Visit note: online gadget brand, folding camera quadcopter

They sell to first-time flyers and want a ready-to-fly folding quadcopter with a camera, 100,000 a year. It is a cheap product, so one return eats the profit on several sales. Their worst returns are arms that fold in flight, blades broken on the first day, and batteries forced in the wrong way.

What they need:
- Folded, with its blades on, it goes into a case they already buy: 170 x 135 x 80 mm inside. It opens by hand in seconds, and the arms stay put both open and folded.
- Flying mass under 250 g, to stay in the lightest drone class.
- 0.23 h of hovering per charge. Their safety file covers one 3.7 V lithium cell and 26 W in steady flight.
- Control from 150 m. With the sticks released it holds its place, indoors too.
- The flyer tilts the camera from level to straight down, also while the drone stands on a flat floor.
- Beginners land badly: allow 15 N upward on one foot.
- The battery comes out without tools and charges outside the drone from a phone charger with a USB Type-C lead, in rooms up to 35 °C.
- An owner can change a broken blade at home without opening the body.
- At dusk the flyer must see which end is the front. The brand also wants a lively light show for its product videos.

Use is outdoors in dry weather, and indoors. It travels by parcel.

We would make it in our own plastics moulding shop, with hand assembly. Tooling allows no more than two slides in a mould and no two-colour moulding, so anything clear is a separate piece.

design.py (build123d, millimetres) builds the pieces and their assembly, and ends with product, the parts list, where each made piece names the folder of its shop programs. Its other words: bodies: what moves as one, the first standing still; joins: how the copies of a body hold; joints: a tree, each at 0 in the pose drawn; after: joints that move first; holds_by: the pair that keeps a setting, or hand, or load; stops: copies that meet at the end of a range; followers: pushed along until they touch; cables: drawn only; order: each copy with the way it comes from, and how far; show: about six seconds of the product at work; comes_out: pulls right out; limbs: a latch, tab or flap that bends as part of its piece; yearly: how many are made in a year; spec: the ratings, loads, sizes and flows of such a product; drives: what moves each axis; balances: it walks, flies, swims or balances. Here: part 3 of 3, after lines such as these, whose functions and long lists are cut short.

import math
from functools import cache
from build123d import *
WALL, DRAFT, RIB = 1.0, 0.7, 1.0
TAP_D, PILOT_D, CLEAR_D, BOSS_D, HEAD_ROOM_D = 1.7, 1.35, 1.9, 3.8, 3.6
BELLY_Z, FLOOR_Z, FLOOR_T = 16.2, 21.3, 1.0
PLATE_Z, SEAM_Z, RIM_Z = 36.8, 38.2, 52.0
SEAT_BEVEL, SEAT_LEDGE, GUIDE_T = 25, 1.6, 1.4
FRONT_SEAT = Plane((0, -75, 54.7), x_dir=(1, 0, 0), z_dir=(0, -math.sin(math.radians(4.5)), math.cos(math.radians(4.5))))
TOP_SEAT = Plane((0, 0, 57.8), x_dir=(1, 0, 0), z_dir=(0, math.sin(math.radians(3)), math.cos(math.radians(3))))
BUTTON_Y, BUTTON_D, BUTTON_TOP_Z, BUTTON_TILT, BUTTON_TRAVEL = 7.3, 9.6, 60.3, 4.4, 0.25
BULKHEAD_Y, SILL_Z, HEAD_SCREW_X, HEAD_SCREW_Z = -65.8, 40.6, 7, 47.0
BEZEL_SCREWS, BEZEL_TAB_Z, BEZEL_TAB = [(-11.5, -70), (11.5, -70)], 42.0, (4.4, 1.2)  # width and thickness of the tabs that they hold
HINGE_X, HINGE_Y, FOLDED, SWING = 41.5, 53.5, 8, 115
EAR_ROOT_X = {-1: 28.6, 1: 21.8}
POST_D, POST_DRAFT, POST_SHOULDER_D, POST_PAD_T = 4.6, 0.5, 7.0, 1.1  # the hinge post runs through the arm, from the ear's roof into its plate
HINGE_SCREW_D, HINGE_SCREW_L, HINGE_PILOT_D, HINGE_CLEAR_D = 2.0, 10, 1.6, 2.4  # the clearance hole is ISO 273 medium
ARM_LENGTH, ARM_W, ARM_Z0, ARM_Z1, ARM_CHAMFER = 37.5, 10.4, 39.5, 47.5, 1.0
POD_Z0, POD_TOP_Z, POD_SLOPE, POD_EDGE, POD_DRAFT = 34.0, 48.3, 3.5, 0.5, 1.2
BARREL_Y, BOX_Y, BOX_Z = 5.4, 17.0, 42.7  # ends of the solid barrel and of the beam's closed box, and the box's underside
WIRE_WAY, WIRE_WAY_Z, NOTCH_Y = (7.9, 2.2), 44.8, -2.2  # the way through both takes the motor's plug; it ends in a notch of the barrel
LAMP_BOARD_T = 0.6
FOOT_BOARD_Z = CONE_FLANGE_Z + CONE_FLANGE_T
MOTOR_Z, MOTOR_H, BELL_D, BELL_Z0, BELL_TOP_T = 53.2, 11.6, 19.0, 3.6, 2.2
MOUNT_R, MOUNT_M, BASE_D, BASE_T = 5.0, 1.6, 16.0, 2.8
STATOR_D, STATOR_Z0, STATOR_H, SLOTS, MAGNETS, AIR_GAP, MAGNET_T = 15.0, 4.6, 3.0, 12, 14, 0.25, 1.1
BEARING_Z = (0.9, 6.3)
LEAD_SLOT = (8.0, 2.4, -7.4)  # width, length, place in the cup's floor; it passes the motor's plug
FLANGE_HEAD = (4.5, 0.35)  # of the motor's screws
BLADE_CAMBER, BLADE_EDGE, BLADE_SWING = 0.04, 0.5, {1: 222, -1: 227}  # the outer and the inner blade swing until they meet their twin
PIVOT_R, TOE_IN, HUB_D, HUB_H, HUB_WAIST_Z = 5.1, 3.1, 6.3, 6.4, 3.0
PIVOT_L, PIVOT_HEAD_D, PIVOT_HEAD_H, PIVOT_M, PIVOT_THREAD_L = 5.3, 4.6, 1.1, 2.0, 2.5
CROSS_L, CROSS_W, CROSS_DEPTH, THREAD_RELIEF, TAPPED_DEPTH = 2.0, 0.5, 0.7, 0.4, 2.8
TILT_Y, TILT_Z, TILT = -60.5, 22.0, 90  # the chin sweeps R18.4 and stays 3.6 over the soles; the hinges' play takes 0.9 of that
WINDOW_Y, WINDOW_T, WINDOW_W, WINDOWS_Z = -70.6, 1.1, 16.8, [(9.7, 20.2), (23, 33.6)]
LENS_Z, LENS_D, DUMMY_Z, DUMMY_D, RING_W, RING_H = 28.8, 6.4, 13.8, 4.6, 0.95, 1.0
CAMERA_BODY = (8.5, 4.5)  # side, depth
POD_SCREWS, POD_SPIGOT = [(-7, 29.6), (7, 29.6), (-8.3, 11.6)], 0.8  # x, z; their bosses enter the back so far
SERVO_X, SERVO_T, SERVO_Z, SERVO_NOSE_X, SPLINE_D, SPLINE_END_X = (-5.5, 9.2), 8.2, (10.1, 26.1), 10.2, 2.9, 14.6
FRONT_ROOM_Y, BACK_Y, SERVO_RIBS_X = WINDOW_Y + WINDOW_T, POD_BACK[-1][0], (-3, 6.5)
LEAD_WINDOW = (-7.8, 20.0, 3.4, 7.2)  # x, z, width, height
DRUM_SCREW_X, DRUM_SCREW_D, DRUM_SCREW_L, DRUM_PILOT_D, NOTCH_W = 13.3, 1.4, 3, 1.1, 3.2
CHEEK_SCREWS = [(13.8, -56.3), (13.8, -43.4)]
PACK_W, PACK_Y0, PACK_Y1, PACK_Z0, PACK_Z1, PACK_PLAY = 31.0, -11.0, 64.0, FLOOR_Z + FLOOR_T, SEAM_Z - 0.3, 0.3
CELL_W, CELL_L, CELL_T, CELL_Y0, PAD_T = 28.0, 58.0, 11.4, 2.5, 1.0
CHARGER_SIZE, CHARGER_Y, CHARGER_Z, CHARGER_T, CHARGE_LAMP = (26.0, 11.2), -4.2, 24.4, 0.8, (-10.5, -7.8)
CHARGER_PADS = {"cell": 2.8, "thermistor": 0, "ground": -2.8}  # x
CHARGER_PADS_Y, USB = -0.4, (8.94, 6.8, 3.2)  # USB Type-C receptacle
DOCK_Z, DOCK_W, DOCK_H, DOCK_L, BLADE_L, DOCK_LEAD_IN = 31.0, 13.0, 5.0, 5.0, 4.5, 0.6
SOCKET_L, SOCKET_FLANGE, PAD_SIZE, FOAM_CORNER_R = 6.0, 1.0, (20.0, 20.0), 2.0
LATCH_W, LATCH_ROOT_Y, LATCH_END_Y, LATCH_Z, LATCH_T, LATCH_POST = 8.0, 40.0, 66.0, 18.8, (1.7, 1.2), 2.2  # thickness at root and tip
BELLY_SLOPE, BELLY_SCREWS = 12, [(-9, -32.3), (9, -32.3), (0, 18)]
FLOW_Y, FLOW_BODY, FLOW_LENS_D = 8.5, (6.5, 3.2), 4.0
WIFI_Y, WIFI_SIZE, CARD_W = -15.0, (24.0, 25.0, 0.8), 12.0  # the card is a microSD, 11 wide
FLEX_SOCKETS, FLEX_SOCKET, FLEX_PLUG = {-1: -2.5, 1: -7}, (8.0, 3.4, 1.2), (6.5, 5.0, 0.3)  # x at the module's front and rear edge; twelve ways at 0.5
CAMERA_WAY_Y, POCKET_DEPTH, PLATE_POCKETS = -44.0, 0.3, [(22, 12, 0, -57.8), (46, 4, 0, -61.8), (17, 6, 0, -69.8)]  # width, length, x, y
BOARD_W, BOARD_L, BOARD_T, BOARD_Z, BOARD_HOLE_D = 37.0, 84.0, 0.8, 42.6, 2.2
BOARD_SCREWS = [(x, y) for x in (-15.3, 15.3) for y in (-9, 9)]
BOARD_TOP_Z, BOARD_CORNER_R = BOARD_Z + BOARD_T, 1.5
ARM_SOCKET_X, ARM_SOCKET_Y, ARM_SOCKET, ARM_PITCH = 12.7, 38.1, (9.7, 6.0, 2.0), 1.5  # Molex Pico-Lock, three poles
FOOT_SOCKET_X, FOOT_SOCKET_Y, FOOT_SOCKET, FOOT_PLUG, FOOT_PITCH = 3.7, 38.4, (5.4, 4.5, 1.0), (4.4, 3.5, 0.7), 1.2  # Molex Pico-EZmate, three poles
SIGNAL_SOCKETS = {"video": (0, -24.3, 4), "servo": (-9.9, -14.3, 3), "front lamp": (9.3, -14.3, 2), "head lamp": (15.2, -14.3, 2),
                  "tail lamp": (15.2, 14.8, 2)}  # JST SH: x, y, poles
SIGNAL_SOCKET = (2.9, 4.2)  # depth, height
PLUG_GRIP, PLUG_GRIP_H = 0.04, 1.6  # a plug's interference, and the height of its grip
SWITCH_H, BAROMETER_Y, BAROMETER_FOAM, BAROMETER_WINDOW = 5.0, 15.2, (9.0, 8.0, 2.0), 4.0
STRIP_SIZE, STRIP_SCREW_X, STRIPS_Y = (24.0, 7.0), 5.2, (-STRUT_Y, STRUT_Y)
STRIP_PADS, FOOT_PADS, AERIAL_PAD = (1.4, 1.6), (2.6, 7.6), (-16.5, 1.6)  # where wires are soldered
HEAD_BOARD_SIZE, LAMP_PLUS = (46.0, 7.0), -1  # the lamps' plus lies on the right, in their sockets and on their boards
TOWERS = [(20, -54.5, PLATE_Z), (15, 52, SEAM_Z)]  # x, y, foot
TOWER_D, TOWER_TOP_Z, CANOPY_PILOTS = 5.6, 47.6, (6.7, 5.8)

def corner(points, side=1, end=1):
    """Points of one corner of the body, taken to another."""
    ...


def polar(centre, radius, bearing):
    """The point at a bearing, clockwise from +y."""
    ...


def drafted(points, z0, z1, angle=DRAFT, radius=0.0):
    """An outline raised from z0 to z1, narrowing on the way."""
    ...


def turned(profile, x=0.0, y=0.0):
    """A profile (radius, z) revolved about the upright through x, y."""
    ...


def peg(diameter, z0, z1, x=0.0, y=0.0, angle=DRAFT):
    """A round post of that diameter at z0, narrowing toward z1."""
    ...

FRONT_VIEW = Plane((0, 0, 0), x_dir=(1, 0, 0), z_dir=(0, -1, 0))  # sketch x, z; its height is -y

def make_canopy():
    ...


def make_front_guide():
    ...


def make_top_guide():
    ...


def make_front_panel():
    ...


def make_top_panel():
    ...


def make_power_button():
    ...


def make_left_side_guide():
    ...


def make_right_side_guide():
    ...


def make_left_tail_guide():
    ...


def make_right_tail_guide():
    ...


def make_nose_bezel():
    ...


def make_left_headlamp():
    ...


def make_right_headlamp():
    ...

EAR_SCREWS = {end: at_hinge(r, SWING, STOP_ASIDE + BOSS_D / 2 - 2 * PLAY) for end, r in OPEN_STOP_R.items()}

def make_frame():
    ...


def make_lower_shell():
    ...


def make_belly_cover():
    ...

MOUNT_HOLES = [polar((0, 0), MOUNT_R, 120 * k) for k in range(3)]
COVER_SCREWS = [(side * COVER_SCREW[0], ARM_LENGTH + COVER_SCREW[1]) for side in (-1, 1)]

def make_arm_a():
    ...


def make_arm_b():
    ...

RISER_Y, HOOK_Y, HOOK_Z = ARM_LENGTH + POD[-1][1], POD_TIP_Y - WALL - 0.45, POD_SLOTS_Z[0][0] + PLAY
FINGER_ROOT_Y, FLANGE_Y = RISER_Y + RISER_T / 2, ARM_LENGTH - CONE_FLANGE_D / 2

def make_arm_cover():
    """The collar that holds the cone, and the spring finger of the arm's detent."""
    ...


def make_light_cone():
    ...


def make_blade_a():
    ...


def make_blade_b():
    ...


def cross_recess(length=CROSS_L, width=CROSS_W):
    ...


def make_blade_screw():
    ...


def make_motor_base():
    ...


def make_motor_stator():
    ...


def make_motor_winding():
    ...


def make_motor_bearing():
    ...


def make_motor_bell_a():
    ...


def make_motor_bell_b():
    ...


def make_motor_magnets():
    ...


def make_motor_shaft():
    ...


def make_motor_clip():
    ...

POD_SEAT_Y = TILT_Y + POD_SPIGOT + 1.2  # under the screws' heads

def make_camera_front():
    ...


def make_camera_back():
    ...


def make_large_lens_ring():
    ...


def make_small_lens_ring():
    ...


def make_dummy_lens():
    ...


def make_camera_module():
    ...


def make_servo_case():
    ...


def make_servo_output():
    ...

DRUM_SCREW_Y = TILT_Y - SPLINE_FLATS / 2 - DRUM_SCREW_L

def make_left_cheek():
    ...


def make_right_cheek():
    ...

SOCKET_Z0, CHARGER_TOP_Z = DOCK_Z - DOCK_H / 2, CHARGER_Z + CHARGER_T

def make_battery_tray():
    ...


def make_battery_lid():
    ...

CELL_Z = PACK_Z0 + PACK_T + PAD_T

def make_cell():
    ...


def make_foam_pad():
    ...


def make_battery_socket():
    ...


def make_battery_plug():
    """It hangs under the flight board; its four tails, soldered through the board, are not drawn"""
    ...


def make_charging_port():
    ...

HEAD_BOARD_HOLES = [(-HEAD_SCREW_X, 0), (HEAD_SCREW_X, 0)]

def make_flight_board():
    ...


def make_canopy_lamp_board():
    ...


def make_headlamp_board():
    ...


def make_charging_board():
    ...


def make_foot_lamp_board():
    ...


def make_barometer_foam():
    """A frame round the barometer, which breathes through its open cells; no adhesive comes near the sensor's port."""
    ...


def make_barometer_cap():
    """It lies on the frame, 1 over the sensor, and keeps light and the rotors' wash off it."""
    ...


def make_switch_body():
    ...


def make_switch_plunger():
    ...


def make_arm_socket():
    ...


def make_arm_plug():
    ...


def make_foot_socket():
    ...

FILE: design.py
def make_foot_plug():
    width, depth, height = FOOT_PLUG
    with BuildPart() as plug:
        with Locations((0, 0, FOOT_SOCKET[2])):
            Box(width + PLUG_GRIP, depth, height, align=(Align.CENTER, Align.CENTER, Align.MAX))
            Box(width, FOOT_SOCKET[1], height, align=(Align.CENTER, Align.CENTER, Align.MIN))
    return plug.part


def signal_socket(poles):
    depth, height = SIGNAL_SOCKET
    with BuildPart() as socket:
        with Locations((0, 0, height / 2)):
            Box(poles + 2, depth, height)
        with Locations((0, 0.2, height - 1.5)):
            Box(poles + 0.8, depth - 1.1, 3, mode=Mode.SUBTRACT)
    return socket.part


def signal_plug(poles):
    depth, height = SIGNAL_SOCKET
    with BuildPart() as plug:
        with Locations((0, 0.2, height - 1.5)):
            Box(poles + 0.8 + PLUG_GRIP, depth - 1.1, 3)
        with Locations((0, 0.2, height + PLUG_GRIP_H / 2)):
            Box(poles + 2, depth - 0.4, PLUG_GRIP_H)
    return plug.part


def make_video_socket():
    return signal_socket(4)


def make_video_plug():
    return signal_plug(4)


def make_servo_socket():
    return signal_socket(3)


def make_servo_plug():
    return signal_plug(3)


def make_lamp_socket():
    return signal_socket(2)


def make_lamp_plug():
    return signal_plug(2)


WIFI_TOP_Z = FLOOR_Z - PAD_T
WIFI_FACE_Z = WIFI_TOP_Z - WIFI_SIZE[2]
FLEX_PLACES = {end: Pos(x, WIFI_Y + end * WIFI_SIZE[1] / 2, WIFI_FACE_Z - FLEX_SOCKET[2] / 2) for end, x in FLEX_SOCKETS.items()}


def make_video_module():
    width, length, thickness = WIFI_SIZE
    with BuildPart() as module:
        with BuildSketch(Plane.XY.offset(WIFI_TOP_Z)):
            with Locations((0, WIFI_Y)):
                RectangleRounded(width, length, 1)
        extrude(amount=-thickness)
        with BuildSketch(Plane.XY.offset(WIFI_FACE_Z)):  # radio's can, video chip, card holder
            for x, y, w, h in ((-5.5, -1, 10, 12), (4, 9.3, 6, 5), (7.3, 0, 12, CARD_W)):
                with Locations((x, WIFI_Y + y)):
                    Rectangle(w, h)
        extrude(amount=-1.4)
        with Locations((13.3, WIFI_Y, WIFI_FACE_Z - 0.7)):
            Box(20, CARD_W - 0.8, 0.9, mode=Mode.SUBTRACT)
        for end, place in FLEX_PLACES.items():  # a socket for each camera's flat lead
            with Locations(place * Pos(0, -end * FLEX_SOCKET[1] / 2)):
                Box(*FLEX_SOCKET)
            with Locations(place):
                Box(*FLEX_PLUG, mode=Mode.SUBTRACT)
    return module.part


def make_flex_plug():
    with BuildPart() as plug:
        Box(FLEX_PLUG[0] + PLUG_GRIP, *FLEX_PLUG[1:])
    return plug.part


def make_flow_camera():
    side, depth = FLOW_BODY
    with BuildPart() as camera:
        with Locations((0, 0, depth / 2)):
            Box(side, side, depth)
        add(peg(FLOW_LENS_D, 0, -0.8, angle=0))
    return camera.part


# ---------------------------------------------------------------- screws

def pan_screw(d, length, head_d, head_h, point):
    r = head_d / 2
    with BuildPart() as screw:
        add(turned([(0, -length), (d / 2 - point[0], -length), (d / 2, point[1] - length), (d / 2, 0), (r, 0), (r, 0.55 * head_h), (0.69 * r, head_h), (0, head_h)]))
        add(drafted(cross_recess(0.53 * head_d, 0.4), head_h, 0.36 * head_h, 0), mode=Mode.SUBTRACT)
    return screw.part


def make_tapping_screw():
    return pan_screw(TAP_D, 5, 3.2, 1.4, (0.7, 1.35))


def make_hinge_screw():
    return pan_screw(HINGE_SCREW_D, HINGE_SCREW_L, 3.8, 1.65, (0.8, 1.6))


def make_drum_screw():
    return pan_screw(DRUM_SCREW_D, DRUM_SCREW_L, 2.7, 1.15, (0.55, 1.1))


def make_motor_screw():
    with BuildPart() as screw:
        add(pan_screw(MOUNT_M, 4, 3.0, 1.2, (0.2, 0.2)))
        add(peg(FLANGE_HEAD[0], 0, FLANGE_HEAD[1], angle=0))
    return screw.part


# ---------------------------------------------------------------- places

CORNERS = {"front left": (1, -1), "front right": (-1, -1), "rear left": (1, 1), "rear right": (-1, 1)}
HANDS = {name: -side * end for name, (side, end) in CORNERS.items()}  # 1: arm A, turning clockwise
HINGES = {name: (side * HINGE_X, end * HINGE_Y, 0) for name, (side, end) in CORNERS.items()}
ARMS = {name: Location(HINGES[name], 90 + 90 * end - HANDS[name] * FOLDED) for name, (side, end) in CORNERS.items()}
MOTORS = {name: place * Pos(0, ARM_LENGTH, MOTOR_Z) for name, place in ARMS.items()}
BELLS = {name: Pos(place.position) for name, place in MOTORS.items()}
PIVOTS = {(name, out): Location(BELLS[name].position + Vector(side * out * PIVOT_R, 0, MOTOR_H), 90 * end + side * end * out * TOE_IN)
          for name, (side, end) in CORNERS.items() for out in (1, -1)}
UPWARD, FROM_BEHIND = Rot(180, 0, 0), Rot(-90, 0, 0)
TOWER_SPOTS = [(side * x, y) for x, y, _ in TOWERS for side in (1, -1)]
ARM_SOCKETS = {name: Location((side * ARM_SOCKET_X, end * ARM_SOCKET_Y, BOARD_TOP_Z), 90 + 90 * end) for name, (side, end) in CORNERS.items()}
FOOT_SOCKETS = {name: Location((side * FOOT_SOCKET_X, end * FOOT_SOCKET_Y, BOARD_TOP_Z), 90 + 90 * end) for name, (side, end) in CORNERS.items()}
LAMPS = ("front lamp", "head lamp", "tail lamp")
SIGNALS = {name: Pos(x, y, BOARD_TOP_Z) for name, (x, y, _) in SIGNAL_SOCKETS.items()}


def of_hand(places, hand):
    return [place for key, place in places.items() if HANDS[key if key in HANDS else key[0]] == hand]


def on_face(z):
    return FRONT_VIEW.location * Pos(0, z, -WINDOW_Y)


if __name__ == "__main__":
    tapping_screw, hinge_screw, motor_screw, blade_screw = make_tapping_screw(), make_hinge_screw(), make_motor_screw(), make_blade_screw()
    arm_a, arm_b, arm_cover, cone, foot_board = make_arm_a(), make_arm_b(), make_arm_cover(), make_light_cone(), make_foot_lamp_board()
    base, stator, winding, bearing = make_motor_base(), make_motor_stator(), make_motor_winding(), make_motor_bearing()
    bell_a, bell_b, magnets, shaft, clip = make_motor_bell_a(), make_motor_bell_b(), make_motor_magnets(), make_motor_shaft(), make_motor_clip()
    blade_a, blade_b, strip, pad = make_blade_a(), make_blade_b(), make_canopy_lamp_board(), make_foam_pad()
    foot_socket, foot_plug, flex_plug = make_foot_socket(), make_foot_plug(), make_flex_plug()
    arm_socket, arm_plug, lamp_socket, lamp_plug = make_arm_socket(), make_arm_plug(), make_lamp_socket(), make_lamp_plug()
    assembly = Compound(children=[
        Location() * make_lower_shell(),  # Lower shell-1
        Location() * make_frame(),  # Frame-1
        Location() * make_canopy(),  # Canopy-1
        Location() * make_belly_cover(),  # Belly cover-1
        Location() * make_nose_bezel(),  # Nose bezel-1
        Location() * make_left_headlamp(),  # Left headlamp-1
        Location() * make_right_headlamp(),  # Right headlamp-1
        FRONT_SEAT.location * make_front_guide(),  # Front guide-1
        FRONT_SEAT.location * Pos(0, 0, GUIDE_T) * make_front_panel(),  # Front panel-1
        TOP_SEAT.location * make_top_guide(),  # Top guide-1
        TOP_SEAT.location * Pos(0, 0, GUIDE_T) * make_top_panel(),  # Top panel-1
        Location() * make_left_side_guide(),  # Left side guide-1
        Location() * make_right_side_guide(),  # Right side guide-1
        Location() * make_left_tail_guide(),  # Left tail guide-1
        Location() * make_right_tail_guide(),  # Right tail guide-1
        Pos(0, BUTTON_Y) * make_power_button(),  # Power button-1
        *[place * arm_a for place in of_hand(ARMS, 1)],  # Arm A
        *[place * arm_b for place in of_hand(ARMS, -1)],  # Arm B
        *[place * arm_cover for place in ARMS.values()],  # Arm cover
        *[place * Pos(0, ARM_LENGTH) * cone for place in ARMS.values()],  # Light cone
        *[place * Pos(0, ARM_LENGTH, FOOT_BOARD_Z + LAMP_BOARD_T) * Rot(0, 180, 0) * foot_board for place in ARMS.values()],  # Foot lamp board
        *[place * Pos(x, y, POD_Z0) * UPWARD * tapping_screw for place in ARMS.values() for x, y in COVER_SCREWS],  # Cover screw
        *[place * base for place in MOTORS.values()],  # Motor base
        *[place * stator for place in MOTORS.values()],  # Motor stator
        *[place * winding for place in MOTORS.values()],  # Motor winding
        *[place * Pos(0, 0, z) * bearing for place in MOTORS.values() for z in BEARING_Z],  # Motor bearing
        *[place * bell_a for place in of_hand(BELLS, 1)],  # Motor bell A
        *[place * bell_b for place in of_hand(BELLS, -1)],  # Motor bell B

        *[place * magnets for place in BELLS.values()],  # Motor magnets
        *[place * shaft for place in BELLS.values()],  # Motor shaft
        *[place * clip for place in BELLS.values()],  # Motor clip
        *[place * Pos(x, y, -1.2 * WALL) * UPWARD * motor_screw for place in MOTORS.values() for x, y in MOUNT_HOLES],  # Motor screw
        *[place * blade_a for place in of_hand(PIVOTS, 1)],  # Blade A
        *[place * blade_b for place in of_hand(PIVOTS, -1)],  # Blade B
        *[Pos(place.position) * blade_screw for place in PIVOTS.values()],  # Blade screw
        Location() * make_camera_front(),  # Camera front-1
        Location() * make_camera_back(),  # Camera back-1
        on_face(LENS_Z) * make_camera_module(),  # Camera module-1
        on_face(LENS_Z) * make_large_lens_ring(),  # Large lens ring-1
        on_face(DUMMY_Z) * make_dummy_lens(),  # Dummy lens-1
        on_face(DUMMY_Z) * make_small_lens_ring(),  # Small lens ring-1
        Location() * make_servo_case(),  # Servo case-1
        Location() * make_servo_output(),  # Servo output-1
        Location() * make_left_cheek(),  # Left cheek-1
        Location() * make_right_cheek(),  # Right cheek-1
        Pos(DRUM_SCREW_X, DRUM_SCREW_Y, TILT_Z) * Rot(90, 0, 0) * make_drum_screw(),  # Servo screw-1
        *[Pos(x, POD_SEAT_Y, z) * FROM_BEHIND * tapping_screw for x, z in POD_SCREWS],  # Camera screw
        *[Pos(x, y, SEAM_Z) * tapping_screw for x, y in CHEEK_SCREWS + corner(CHEEK_SCREWS, -1)],  # Cheek screw
        Location() * make_battery_tray(),  # Battery tray-1
        Location() * make_battery_lid(),  # Battery lid-1
        Location() * make_cell(),  # Cell-1
        Location() * make_battery_socket(),  # Battery socket-1
        Location() * make_battery_plug(),  # Battery plug-1
        Pos(0, CHARGER_Y, CHARGER_Z) * make_charging_board(),  # Charging board-1
        Location() * make_charging_port(),  # Charging port-1
        *[Pos(0, y, z) * pad for y, z in ((18, CELL_Z - PAD_T), (44, CELL_Z - PAD_T), (WIFI_Y, WIFI_TOP_Z))],  # Foam pad
        Location() * make_video_module(),  # Video module-1
        Pos(0, FLOW_Y, FLOOR_Z - FLOW_BODY[1]) * make_flow_camera(),  # Flow camera-1
        *[place * flex_plug for place in FLEX_PLACES.values()],  # Flex plug
        *[Pos(x, y, BELLY_Z) * UPWARD * tapping_screw for x, y in BELLY_SCREWS],  # Belly screw
        Pos(0, 0, BOARD_Z) * make_flight_board(),  # Flight board-1
        *[Pos(x, y, BOARD_TOP_Z) * tapping_screw for x, y in BOARD_SCREWS],  # Board screw
        Pos(0, BAROMETER_Y, BOARD_TOP_Z) * make_barometer_foam(),  # Barometer foam-1
        Pos(0, BAROMETER_Y, BOARD_TOP_Z + BAROMETER_FOAM[2]) * make_barometer_cap(),  # Barometer cap-1
        Pos(0, BUTTON_Y, BOARD_TOP_Z) * make_switch_body(),  # Switch body-1
        Pos(0, BUTTON_Y, BOARD_TOP_Z) * make_switch_plunger(),  # Switch plunger-1
        *[place * arm_socket for place in ARM_SOCKETS.values()],  # Arm socket
        *[place * arm_plug for place in ARM_SOCKETS.values()],  # Arm plug
        *[place * foot_socket for place in FOOT_SOCKETS.values()],  # Foot socket
        *[place * foot_plug for place in FOOT_SOCKETS.values()],  # Foot plug
        SIGNALS["video"] * make_video_socket(),  # Video socket-1
        SIGNALS["video"] * make_video_plug(),  # Video plug-1
        SIGNALS["servo"] * make_servo_socket(),  # Servo socket-1
        SIGNALS["servo"] * make_servo_plug(),  # Servo plug-1
        *[SIGNALS[name] * lamp_socket for name in LAMPS],  # Lamp socket
        *[SIGNALS[name] * lamp_plug for name in LAMPS],  # Lamp plug
        *[Pos(0, y, TOWER_TOP_Z) * strip for y in STRIPS_Y],  # Canopy lamp board
        *[Pos(STRIP_SCREW_X, y, TOWER_TOP_Z + LAMP_BOARD_T) * tapping_screw for y in STRIPS_Y],  # Lamp screw
        FRONT_VIEW.location * Pos(0, HEAD_SCREW_Z, -BULKHEAD_Y) * make_headlamp_board(),  # Headlamp board-1
        *[Pos(x, BULKHEAD_Y, HEAD_SCREW_Z) * FROM_BEHIND * tapping_screw for x, _ in HEAD_BOARD_HOLES],  # Headlamp screw
        *[Pos(x, y, BEZEL_TAB_Z + BEZEL_TAB[1]) * tapping_screw for x, y in BEZEL_SCREWS],  # Bezel screw
        *[Pos(x, y, PLATE_Z) * UPWARD * hinge_screw for x, y, _ in HINGES.values()],  # Hinge screw
        *[Pos(x, y, PLATE_Z) * UPWARD * tapping_screw for side, end in CORNERS.values() for x, y in corner([EAR_SCREWS[end]], side, end)],  # Ear screw
        *[Pos(x, y, TOWER_TOP_Z - 1.2) * UPWARD * tapping_screw for x, y in TOWER_SPOTS],  # Canopy screw
    ])


def made(material, finish, *names):
    return {name: {"folder": name.lower().replace(" ", "_"), "material": material, "finish": finish} for name in names}


def bought(name, material, finish, grams, **more):
    return {"bought": name, "material": material, "finish": finish, "grams": grams, **more}


def tapped(d, pitch, start, end):
    return {"male": False, "d": d, "pitch": pitch, "from": list(start), "to": list(end)}


GRAPHITE, BLACK, BLUE = "#3c3d40 plastic", "#232426 plastic", "#2f8cff plastic"
MOTOR = "brushless outrunner motor 1503, 3800 KV, 0.28 ohm, 3.7 V 3.5 A, with leads and blade posts of either hand"
SERVO = "micro servo 2 g, 3.7 V, 0.03 N m"
SWITCH = "push switch PTS645, 6 x 6 x 5, surface mount, 1.6 N"
PIECES = {
    **made("ABS", GRAPHITE, "Canopy", "Nose bezel", "Front panel", "Top panel", "Power button", "Camera front", "Camera back"),
    **made("ABS", BLACK, "Lower shell", "Frame", "Belly cover", "Arm A", "Arm B", "Arm cover", "Left cheek", "Right cheek", "Battery tray", "Battery lid"),
    **made("ABS", "#dcdfe2 plastic", "Large lens ring", "Small lens ring"),
    **made("PC", BLUE, "Top guide", "Left side guide", "Right side guide", "Left tail guide", "Right tail guide"),
    **made("PC", "#3fe0d0 plastic", "Front guide"),
    **made("PC", "white plastic", "Left headlamp", "Right headlamp"),
    **made("PC", "#16302e plastic", "Dummy lens"),
    **made("PP", "#49d6ff plastic", "Light cone"),
    **made("PA6", GRAPHITE, "Blade A", "Blade B"),
    **made("FR4", "green plastic", "Flight board", "Charging board"),
    **made("FR4", "black plastic", "Foot lamp board"),
    **made("FR4", "white plastic", "Canopy lamp board", "Headlamp board"),
    **made("foam", "black foam", "Foam pad", "Barometer foam", "Barometer cap"),
    # Blade and motor screws lock by a dry nylon patch, since liquid lockers crack ABS; it is not drawn
    "Blade screw": {"folder": "blade_screw", "material": "cold-heading steel C10C", "finish": "nickel",
                    "threads": [{"male": True, "d": PIVOT_M, "pitch": 0.4, "from": [0, 0, PIVOT_L], "to": [0, 0, PIVOT_L - PIVOT_THREAD_L]}]},
    "Motor base": bought(MOTOR, "aluminium 6061-T6", "black anodised", 0.7, threads=[tapped(MOUNT_M, 0.35, (x, y, 0), (x, y, BASE_T)) for x, y in MOUNT_HOLES]),
    "Motor stator": bought(MOTOR, "electrical steel", "dark grey paint", 1.5),
    "Motor winding": bought(MOTOR, "copper", "copper", 0.9),
    "Motor bearing": bought(MOTOR, "bearing steel", "steel", 0.15),
    **{f"Motor bell {hand}": bought(MOTOR, "aluminium and steel", "aluminium", 2.2, threads=[
        tapped(PIVOT_M, 0.4, (x, 0, MOTOR_H + PIVOT_L - THREAD_RELIEF), (x, 0, MOTOR_H + PIVOT_L - TAPPED_DEPTH)) for x in (-PIVOT_R, PIVOT_R)]) for hand in ("A", "B")},
    "Motor magnets": bought(MOTOR, "neodymium", "nickel", 1.0),
    "Motor shaft": bought(MOTOR, "stainless steel 420", "steel", 0.28),
    "Motor clip": bought(MOTOR, "spring steel", "blackened steel", 0.03),
    "Servo case": bought(SERVO, "ABS", "black plastic", 1.9),
    "Servo output": bought(SERVO, "acetal", "white plastic", 0.1),
    "Camera module": bought("camera module 8.5 x 8.5, 2.8 V, with lens and lead", "plastic and glass", "#16302e plastic", 0.5),
    "Flow camera": bought("optical flow camera module 6.5 x 6.5, 2.8 V, with lead", "plastic and glass", "black plastic", 0.2),
    "Video module": bought("Wi-Fi video module, two camera inputs, card slot, 3.7 V 0.3 A, with lead", "FR4", "#1c4f9c plastic", 2.0),
    "Cell": bought("lithium polymer pouch cell 112858, 3.7 V, 1800 mAh, 15 C, with protection board and thermistor", "foil pouch, lithium polymer", "silver foil", 33),
    "Battery socket": bought("battery blade socket, 4 poles, 15 A", "nylon and brass", "black plastic", 0.6),
    "Battery plug": bought("battery blade plug, 4 poles, 15 A, right-angle, for boards", "nylon and brass", "black plastic", 1.3),
    "Charging port": bought("USB Type-C receptacle USB4125, 6 poles, 5 V 3 A", "stainless steel and nylon", "steel", 0.5),
    "Flex plug": bought("stiffened end of a flat lead, 12 ways at 0.5", "polyimide and copper", "#b8862c plastic", 0.02),
    "Switch body": bought(SWITCH, "pa6", "black plastic", 0.25),
    "Switch plunger": bought(SWITCH, "pom", "grey plastic", 0.03),
    "Arm socket": bought("Molex Pico-Lock socket 504050-0391, 3 poles, 3.5 A", "nylon and brass", "black plastic", 0.11),
    "Arm plug": bought("Molex Pico-Lock plug 504051-0301, 3 poles, 3.5 A", "nylon and brass", "white plastic", 0.07),
    "Foot socket": bought("Molex Pico-EZmate socket 78171-0003, 3 poles, 2 A", "nylon and brass", "black plastic", 0.04),
    "Foot plug": bought("Molex Pico-EZmate plug 78172-0003, 3 poles, 2 A", "nylon and brass", "white plastic", 0.03),
    **{f"{name} {part}": bought(f"JST SH {part}, {poles} poles, 1 A", "nylon and brass", finish, 0.05)
       for name, poles in (("Video", 4), ("Servo", 3), ("Lamp", 2)) for part, finish in (("socket", "#e6dcc0 plastic"), ("plug", "white plastic"))},
    **{f"{name} screw": {"bought": "TAPPING 1.7x5"} for name in ("Cover", "Camera", "Cheek", "Belly", "Board", "Lamp", "Headlamp", "Bezel", "Ear", "Canopy")},
    "Hinge screw": {"bought": "TAPPING 2x10"},
    "Servo screw": {"bought": "TAPPING 1.4x3"},
    # Tightened to 0.04 N m, a motor screw's flange presses the cup's floor with 9 MPa
    "Motor screw": {"bought": "washer-head screw M1.6 x 4, head 4.5, cross recess, with nylon patch", "material": "steel", "finish": "zinc steel",
                    "threads": [{"male": True, "d": MOUNT_M, "pitch": 0.35, "from": [0, 0, 0], "to": [0, 0, -4]}]},
}

NAMES = list(CORNERS)
UP, DOWN, FORE, AFT, LEFT, RIGHT = (0, 0, 1), (0, 0, -1), (0, -1, 0), (0, 1, 0), (1, 0, 0), (-1, 0, 0)
ARM_COPY = {name: f"Arm {'A' if HANDS[name] > 0 else 'B'}-{1 + (end > 0)}" for name, (_, end) in CORNERS.items()}
BELL_COPY = {name: copy.replace("Arm", "Motor bell") for name, copy in ARM_COPY.items()}
BLADE_COPY = {(name, out): f"Blade {'A' if HANDS[name] > 0 else 'B'}-{1 + 2 * (CORNERS[name][1] > 0) + (out < 0)}" for name, out in PIVOTS}
BLADE_NAME = {(name, out): f"{name} {'outer' if out > 0 else 'inner'} blade" for name, out in PIVOTS}


def own(name, piece, count=1):
    """The copies of a piece that belong to one arm."""
    return [f"{piece}-{NAMES.index(name) * count + k + 1}" for k in range(count)]


def copies(piece, count):
    return [f"{piece}-{k + 1}" for k in range(count)]


def stator_of(name):
    return own(name, "Motor base") + own(name, "Motor stator") + own(name, "Motor winding") + own(name, "Motor bearing", 2)


def rotor_of(name):
    return [BELL_COPY[name]] + own(name, "Motor magnets") + own(name, "Motor shaft") + own(name, "Motor clip")


def lead(d, colour, *stops):
    return {"d": d, "finish": f"{colour} plastic", "through": [[body, [round(v, 2) for v in point], [round(v, 3) for v in Vector(way).normalized()]] for body, point, way in stops]}


def arm_lead(name, phase, pole):
    """One of the three wires to a motor (phase) or to a foot lamp. It passes the post on the body's side; its bow in the ear is the slack for opening.
    It bends only there and at the post: the beam's box keeps the bending from the joints, which are soldered through the lamp board."""
    (side, end), hand = CORNERS[name], HANDS[name]
    across, level = (0.85 * pole, WIRE_WAY_Z + 0.5) if phase else (0.7 * pole, WIRE_WAY_Z - 0.5)

    def on_arm(point, way):
        p, q = (tuple((ARMS[name] * Pos(hand * x, y, z)).position) for x, y, z in (point, Vector(point) + Vector(way)))
        return f"{name} arm", p, Vector(q) - Vector(p)

    def on_body(point, way):
        return "body", (side * point[0], end * point[1], point[2]), (side * way[0], end * way[1], way[2])

    slot_y, pad_y, door_x = ARM_LENGTH + LEAD_SLOT[2], ARM_LENGTH - FOOT_PADS[1], EAR_ROOT_X[end] - 1
    if phase:
        start = [on_arm((across, slot_y + 0.9, MOTOR_Z + STATOR_Z0 - 0.9), (0, -0.3, -1)), on_arm((across, slot_y, MOTOR_Z - 2), DOWN)]
        plug = (ARM_SOCKET_X - ARM_PITCH * pole, ARM_SOCKET_Y + ARM_SOCKET[1] / 2 + 1.5, BOARD_TOP_Z + 1.1)
    else:
        start = [on_arm((pole * FOOT_PADS[0], pad_y, FOOT_BOARD_Z + LAMP_BOARD_T), UP)]
        plug = (FOOT_SOCKET_X - FOOT_PITCH * pole, FOOT_SOCKET_Y + FOOT_SOCKET[1] / 2, BOARD_TOP_Z + 1.35)
    throat = polar((0, 0), POST_D / 2 + 1.7 + across, -48)
    colour = ("#c8a020", "#2050c0", "white")[pole + 1] if phase else ("red", "#20a040", "black")[1 + pole * hand]
    return lead(0.8 if phase else 0.6, colour, *start, on_arm((-1 - across, RISER_Y + 3, level), FORE), on_arm((-1 - across, BARREL_Y + 4, level), FORE),
                on_arm((-1.2 - across, BARREL_Y + 0.2, level), (-0.3, -1, 0)), on_arm((*throat, level), (-1, -1, 0)),
                on_body((HINGE_X - 7, HINGE_Y - 0.3 - across, level), (-1, 0, 0)), on_body((HINGE_X - 10.7 + across, HINGE_Y - 4.2, level), (-0.2, -1, 0)),
                on_body((door_x, 45.4 - across, level), (-1, 0, 0)), on_body((plug[0] + 3.5, 46.6 + across, level), (-1, 0, 0)), on_body(plug, FORE))


def socket_top(name, aside, way=UP):
    x, y, _ = SIGNAL_SOCKETS[name]
    return "body", (x + aside, y + 0.2, BOARD_TOP_Z + SIGNAL_SOCKET[1] + PLUG_GRIP_H), way


def flex_end(end):
    x, y, z = FLEX_PLACES[end].position
    return "body", (x, y + end * FLEX_PLUG[1] / 2, z), (0, -end, 0)


POLES, LAMP_POLES = ((1, "red"), (-1, "black")), ((LAMP_PLUS, "red"), (-LAMP_PLUS, "black"))
WIFI_EDGE_Y, WIFI_Z, STRIP_TOP_Z = WIFI_Y - WIFI_SIZE[1] / 2, WIFI_TOP_Z - WIFI_SIZE[2] / 2, TOWER_TOP_Z + LAMP_BOARD_T
CABLES = [
    *[arm_lead(name, phase, pole) for name in NAMES for phase in (True, False) for pole in (-1, 0, 1)],
    *[lead(1.6, colour, ("battery", (2.8 * pole, CELL_Y0, DOCK_Z), FORE), ("battery", (2.8 * pole, PACK_Y0 + SOCKET_L, DOCK_Z), FORE)) for pole, colour in POLES],
    *[lead(0.6, colour, ("battery", (x, CELL_Y0, DOCK_Z - 1.5), FORE), ("battery", (x, CHARGER_PADS_Y, CHARGER_TOP_Z), DOWN))
      for x, colour in zip(CHARGER_PADS.values(), ("red", "white", "black"))],
    *[lead(0.5, colour, socket_top("video", pole), ("body", (0.6 * pole, -32, 54), FORE), ("body", (0.6 * pole, -43.4, 45), DOWN), ("body", (1.6 + 0.6 * pole, -40.6, 41.2), AFT),
           ("body", (2.5 + 0.6 * pole, -36.5, 36), DOWN), ("body", (2.6 + 0.6 * pole, -34, 24.5), DOWN), ("body", (3.6 + pole, WIFI_EDGE_Y, WIFI_Z), AFT))
      for pole, colour in ((-1.5, "red"), (-0.5, "black"), (0.5, "white"), (1.5, "#c8a020"))],
    lead(0.9, "#b8862c", ("camera", (-CAMERA_BODY[0] / 2, -66.8, 25.4), RIGHT), ("camera", (-8.2, -62.5, 23.6), (0, 1, -0.4)), ("camera", (LEAD_WINDOW[0], BACK_Y - 0.5, 21.8), AFT),
         ("body", (-3, -44.3, 30), (0.3, 0, 1)), ("body", (-2.5, CAMERA_WAY_Y - 0.5, SEAM_Z), UP), ("body", (-2.5, -40.9, 41.6), AFT), ("body", (-2.5, -37.3, SEAM_Z), DOWN),
         ("body", (-2.5, -34.6, 23.5), DOWN), flex_end(-1)),
    *[lead(0.5, colour, ("camera", (SERVO_X[0], TILT_Y - 1.5, 17 - 0.6 * pole), RIGHT), ("camera", (-8.8, TILT_Y + 2, 17.6 - 0.6 * pole), AFT),
           ("camera", (-8, BACK_Y - 0.5, 18.6 - 0.6 * pole), (0, 1, 0.2)), ("body", (-2 + 0.6 * pole, -43, 27), (0.5, 0, 1)),
           ("body", (0.6 * pole, CAMERA_WAY_Y - 0.8, SEAM_Z), UP), ("body", (0.6 * pole, -44.6, 49), (0, 0.2, 1)), ("body", (-6 + 0.6 * pole, -28, 56), AFT),
           socket_top("servo", pole, DOWN)) for pole, colour in ((-1, "red"), (0, "black"), (1, "#d06020"))],
    lead(0.8, "#b8862c", ("body", (-FLOW_BODY[0] / 2, FLOW_Y + 2, 18.8), RIGHT), ("body", (-10, FLOW_Y - 1.5, 18.8), FORE), flex_end(1)),
    *[lead(0.6, colour, socket_top("front lamp", pole / 2), ("body", (7 + pole / 2, -21, 54), FORE), ("body", (4 + pole / 2, -41, 53.5), FORE),
           ("body", (pole * STRIP_PADS[0], STRIPS_Y[0] + STRIP_PADS[1], STRIP_TOP_Z), DOWN)) for pole, colour in LAMP_POLES],
    *[lead(0.6, colour, socket_top("head lamp", pole / 2), ("body", (13 + pole / 2, -21, 53), FORE), ("body", (9 + pole / 2, -52, 52.5), FORE),
           ("body", (pole * STRIP_PADS[0], BULKHEAD_Y + 3, HEAD_SCREW_Z + STRIP_PADS[1]), FORE),
           ("body", (pole * STRIP_PADS[0], BULKHEAD_Y, HEAD_SCREW_Z + STRIP_PADS[1]), FORE)) for pole, colour in LAMP_POLES],
    *[lead(0.6, colour, socket_top("tail lamp", pole / 2), ("body", (12 + pole / 2, 22, 53), AFT), ("body", (3 + pole / 2, 42, 52.5), AFT),
           ("body", (pole * STRIP_PADS[0], STRIPS_Y[1] + STRIP_PADS[1], STRIP_TOP_Z), DOWN)) for pole, colour in LAMP_POLES],
    # the aerials of the radio and of the video module: single wires, a quarter wave long, whose far ends are free
    lead(0.6, "white", ("body", (*AERIAL_PAD, BOARD_TOP_Z), UP), ("body", (AERIAL_PAD[0], AERIAL_PAD[1] - 5, 49), FORE), ("body", (AERIAL_PAD[0], AERIAL_PAD[1] - 28, 49), FORE)),
    lead(0.6, "black", ("body", (10, WIFI_EDGE_Y + WIFI_SIZE[1], WIFI_Z), AFT), ("body", (10, WIFI_EDGE_Y + WIFI_SIZE[1] + 18, WIFI_Z - 0.6), AFT),
         ("body", (4, WIFI_EDGE_Y + WIFI_SIZE[1] + 22.5, WIFI_Z - 0.9), RIGHT)),
]


def put(names, way=None, travel=15):
    names = [names] if isinstance(names, str) else names
    return {"put": names, "from": list(way), "travel": travel} if way else {"put": names}


def arm_steps(name):
    """The motor's plug goes ahead of it through the cup's floor and the wire way, and the lamp's plug after it.
    The foot, with cone and lamp board in its collar, is then hooked into the pod and swung shut."""
    hook = ARMS[name] * Pos(0, HOOK_Y, POD_Z0)
    swing = {"at": list(hook.position), "axis": list(hook.x_axis.direction), "angle": 10}
    foot = [put(own(name, "Arm cover")), put(own(name, "Light cone"), UP, 40), put(own(name, "Foot lamp board"), UP)]
    return [put(ARM_COPY[name]), put(stator_of(name) + rotor_of(name), UP), put(own(name, "Motor screw", 3), DOWN, 30),
            {"group": f"{name} foot", "steps": foot}, put(f"@{name} foot", DOWN) | {"turn": swing}, put(own(name, "Cover screw", 2), DOWN, 45)]


SIGNAL_PLUGS = ["Video plug-1", "Servo plug-1", *copies("Foot plug", 4), *copies("Lamp plug", 3)]
SOCKETS = [*copies("Arm socket", 4), *copies("Foot socket", 4), "Video socket-1", "Servo socket-1", *copies("Lamp socket", 3)]
CAMERA = ["Camera front-1", "Camera back-1", "Camera module-1", "Large lens ring-1", "Dummy lens-1", "Small lens ring-1", "Servo case-1", *copies("Camera screw", 3)]
ORDER = [
    put("Lower shell-1"),
    {"group": "camera", "steps": [
        put("Camera front-1"), put(["Camera module-1", "Dummy lens-1"], AFT, 20), put(["Large lens ring-1", "Small lens ring-1"], FORE),
        put(["Servo case-1", "Servo output-1"], AFT), put("Camera back-1", AFT), put(copies("Camera screw", 3), AFT),
        put("Left cheek-1", LEFT), put("Servo screw-1", FORE)]},
    put("@camera", DOWN, 40), put(copies("Cheek screw", 2), UP), put("Right cheek-1", RIGHT), put(copies("Cheek screw", 4)[2:], UP),
    put("Foam pad-3", DOWN), put(["Video module-1", "Flow camera-1"], DOWN), put("Flex plug-1", FORE, 4), put("Flex plug-2", AFT, 4),
    put("Belly cover-1", DOWN), put(copies("Belly screw", 3), DOWN),
    # The frame lies on its back while the arms go on its posts, with their wires laid in its doors
    {"group": "frame", "steps": [put("Frame-1"), *[step for name in NAMES for step in ({"group": name, "steps": arm_steps(name)}, put(f"@{name}", DOWN, 45))]]},
    put("@frame", UP, 60), put(copies("Hinge screw", 4) + copies("Ear screw", 4), DOWN),
    {"group": "nose", "steps": [put("Nose bezel-1"), put(["Left headlamp-1", "Right headlamp-1"], AFT), put("Headlamp board-1", AFT), put(copies("Headlamp screw", 2), AFT)]},
    put("@nose", UP, 25), put(copies("Bezel screw", 2), UP, 20),
    {"group": "board", "steps": [
        put("Flight board-1"), put(SOCKETS, UP), put(["Switch body-1", "Switch plunger-1"], UP), put("Battery plug-1", DOWN), put("Barometer foam-1", UP), put("Barometer cap-1", UP)]},
    put("@board", UP, 30), put(copies("Board screw", 4), UP),
    put(copies("Arm plug", 2), FORE, 5), put(copies("Arm plug", 4)[2:], AFT, 5), put(SIGNAL_PLUGS, UP),
    put(copies("Canopy lamp board", 2), UP), put(copies("Lamp screw", 2), UP),
    {"group": "canopy", "steps": [
        put("Canopy-1"), put(["Left tail guide-1", "Right tail guide-1"], DOWN), put(["Left side guide-1", "Right side guide-1"], UP),
        put("Front guide-1", FRONT_SEAT.z_dir), put("Front panel-1", FRONT_SEAT.z_dir), put("Top guide-1", TOP_SEAT.z_dir), put("Top panel-1", TOP_SEAT.z_dir),
        put("Power button-1", DOWN)]},
    put("@canopy", UP, 30), put(copies("Canopy screw", 4), DOWN, 40),
    *[put([copy for (_, o), copy in BLADE_COPY.items() if o == out], UP) for out in (-1, 1)], put(copies("Blade screw", 8), UP),
    {"group": "battery", "steps": [
        put("Battery tray-1"), put(copies("Foam pad", 2), UP, 20), {"group": "charger", "steps": [put("Charging board-1"), put("Charging port-1", UP)]},
        put("@charger", UP, 20), put("Cell-1", UP, 20), put("Battery socket-1", UP, 20), put("Battery lid-1", UP)]},
    put("@battery", AFT, 80),
]


OPEN = {f"{name} fold": SWING for name in NAMES}
LATCH_PRESSED = 4.6
SPREAD = {name: 90 + TOE_IN for name in BLADE_NAME.values()}
product = {
    "name": "A22 Max folding camera quadcopter",
    "yearly": 100000,
    "pieces": PIECES,
    "bodies": {
        "body": ["Lower shell-1"],
        **{f"{name} arm": [ARM_COPY[name], *own(name, "Arm cover"), *own(name, "Light cone"), *own(name, "Foot lamp board"), *own(name, "Cover screw", 2),
                           *own(name, "Motor screw", 3), *stator_of(name)] for name in NAMES},
        **{f"{name} bell": rotor_of(name) + own(name, "Blade screw", 2) for name in NAMES},
        **{BLADE_NAME[key]: [BLADE_COPY[key]] for key in PIVOTS},
        "camera": CAMERA,
        "battery": ["Battery tray-1", "Battery lid-1", "Cell-1", "Battery socket-1", "Charging board-1", "Charging port-1", *copies("Foam pad", 2)],
        "button": ["Power button-1", "Switch plunger-1"]},  # the button only rests on the plunger, and is kept in by its flange
    "joins": [
        *[[f"{name}-1", "Canopy-1", "glue"] for name in ("Front guide", "Top guide", "Left side guide", "Right side guide", "Left tail guide", "Right tail guide")],
        *[[f"{name} panel-1", f"{name} guide-1", "glue"] for name in ("Front", "Top")],
        *[[f"{name} headlamp-1", "Nose bezel-1", "glue"] for name in ("Left", "Right")],
        *[[f"{name}-1", "Camera front-1", "glue"] for name in ("Camera module", "Dummy lens", "Large lens ring", "Small lens ring")],
        ["Flow camera-1", "Lower shell-1", "glue"],
        # The foams are self-adhesive
        ["Barometer foam-1", "Flight board-1", "glue"], ["Barometer cap-1", "Barometer foam-1", "glue"],
        ["Foam pad-3", "Lower shell-1", "glue"], ["Video module-1", "Foam pad-3", "glue"],
        *[[pad, other, "glue"] for pad in copies("Foam pad", 2) for other in ("Battery tray-1", "Cell-1")],
        ["Battery lid-1", "Battery tray-1", "weld"],  # by ultrasound; the ridge that melts is not drawn
        *[[part, "Flight board-1", "solder"] for part in (*SOCKETS, "Switch body-1", "Battery plug-1")], ["Charging port-1", "Charging board-1", "solder"],
        *[[plug, "Video module-1", "press"] for plug in copies("Flex plug", 2)],
        *[[socket.replace("socket", "plug"), socket, "press"] for socket in SOCKETS]],  # plugged by hand: the arm plugs latch, the others hold by friction
    "joints": [
        *[{"name": f"{name} fold", "type": "hinge", "on": "body", "moves": f"{name} arm", "at": [*HINGES[name][:2], (ARM_Z0 + ARM_Z1) / 2], "axis": [0, 0, -HANDS[name]],
           "range": [0, SWING], "holds_by": ["Lower shell-1", *own(name, "Arm cover")]} for name in NAMES],
        *[{"name": f"{name} rotor", "type": "hinge", "on": f"{name} arm", "moves": f"{name} bell", "at": list(MOTORS[name].position), "axis": [0, 0, -HANDS[name]],
           "after": OPEN} for name in NAMES],
        *[{"name": BLADE_NAME[name, out] + " pivot", "type": "hinge", "on": f"{name} bell", "moves": BLADE_NAME[name, out], "at": list(place.position),
           "axis": [0, 0, HANDS[name] * out], "range": [-0.9, BLADE_SWING[out]], "after": OPEN, "holds_by": "load"}  # loose at rest; spinning holds it out
          for (name, out), place in PIVOTS.items()],
        {"name": "camera tilt", "type": "hinge", "on": "body", "moves": "camera", "at": [0, TILT_Y, TILT_Z], "axis": [1, 0, 0], "range": [0, TILT]},
        {"name": "battery slide", "type": "slide", "on": "body", "moves": "battery", "at": [0, PACK_Y0, DOCK_Z], "axis": [0, 1, 0], "range": [0, 75], "comes_out": True,
         "after": {"battery catch": LATCH_PRESSED}, "holds_by": ["Lower shell-1", "Battery tray-1"]},
        {"name": "button press", "type": "slide", "on": "body", "moves": "button", "at": [0, BUTTON_Y, BUTTON_TOP_Z], "axis": [0, 0, -1], "range": [0, BUTTON_TRAVEL],
         "holds_by": ["Switch body-1", "Switch plunger-1"]}],
    # Each finger holds its arm open with 0.11 N m, 3 N at the motor, against the motor's 0.008, and folded with 0.05.
    # A finger bends along its whole length and in its collar, 11 N for 1.15; here it turns about one root
    # The battery's square barb holds until a thumb lifts it with 2.5 N.
    "limbs": [
        *[{"name": f"{name} finger", "of": own(name, "Arm cover")[0], "box": [[-ARM_W / 2, BARREL_Y, SEAM_Z], [ARM_W / 2, FLANGE_Y - 0.3, BOX_Z + 1]],
           "at": list((place * Pos(0, FINGER_ROOT_Y, SEAM_Z)).position), "axis": list(-place.x_axis.direction), "range": [0, 5.7]} for name, place in ARMS.items()],
        {"name": "battery catch", "of": "Battery tray-1", "box": [[-LATCH_W, LATCH_ROOT_Y + 0.5, BELLY_Z], [LATCH_W, LATCH_END_Y + 1, FLOOR_Z]],
         "at": [0, LATCH_ROOT_Y, LATCH_Z + LATCH_T[0] / 2], "axis": [1, 0, 0], "range": [0, LATCH_PRESSED]}],
    "followers": [{"joint": f"{name} finger", "between": [f"{name} finger", "Lower shell-1"], "toward": -1} for name in NAMES],
    "stops": [
        *[{"joint": f"{name} fold", "at": at, "between": [ARM_COPY[name], "Frame-1"]} for name in NAMES for at in (0, SWING)],
        {"joint": "battery slide", "at": 0, "between": ["Battery tray-1", "Lower shell-1"]},
        {"joint": "button press", "at": BUTTON_TRAVEL, "between": ["Switch plunger-1", "Switch body-1"]}],
    # A rotor hovers at 6,600 rpm on 4.9 mN m and 2.15 A. At 3.4 A its motor gives 8 mN m and 8,500 rpm: 0.71 N, 1.6 times its share of the weight.
    # That takes 2.24 V of back EMF and 1.46 V in the loop of 0.43 ohm: winding 0.28, transistors and shunt 0.09, plug, leads and supply 0.06.
    "drives": [
        *[{"joint": f"{name} rotor", "by": own(name, "Motor base") + [BELL_COPY[name]], "rated": 0.006, "peak": 0.008, "speed": 51000} for name in NAMES],
        {"joint": "camera tilt", "by": ["Servo output-1", "Servo case-1"], "rated": 0.02, "peak": 0.03, "speed": 90}],
    "balances": True,
    # Cell, 3.7 V, 15 A peak: protection board, two 0.5 mm2 wires, blade socket, blade plug on the flight board, main switch.
    # Switched 3.7 V, latched by the power button; off, neither the bridges nor any chip has a voltage.
    #   Four bridges, 3.4 A peak each: arm plug, three wires through the hinge, motor. The idle phase, halved, tells the rotor's position.
    #   A shunt under each bridge limits it to 3.5 A, and its controller stops a rotor that stays blocked for 0.2 s.
    #   1.1 A: video module (4 cores), tilt servo (3 cores), foot lamps (supply and data, 3 wires an arm), canopy lamps and headlamps (2 wires each, switched by the controller).
    # 3.0 V, 0.15 A, from the regulator: flight controller, inertial sensor, barometer, radio and the bridges' controllers.
    # 2.8 V, 0.1 A, from the video module: front camera and flow camera; each one's flat lead is drawn as one round strand
    # 5 V, 0.5 A, by USB Type-C with the pack taken out: charging board with a switching charger, 90% efficient, three wires to the cell and its thermistor. The blade socket meets only the drone's plug.
    "cables": CABLES,
    "order": ORDER,
    "show": [
        {"move": OPEN, "seconds": 1.5},
        {"move": {"button press": BUTTON_TRAVEL}, "seconds": 0.2},
        {"light": True, "move": {"button press": 0}, "seconds": 0.2},
        {"move": {f"{name} pivot": angle for name, angle in SPREAD.items()}, "seconds": 0.8},
        {"move": {**{f"{name} rotor": 1440 for name in NAMES}, "camera tilt": TILT}, "seconds": 2, "steady": True},
        {"move": {**{f"{name} rotor": 2880 for name in NAMES}, "camera tilt": 0}, "seconds": 2, "steady": True}],
    "spec": {"grams": 155, "volts": 3.7, "watts": 26, "run_hours": 0.23},
}
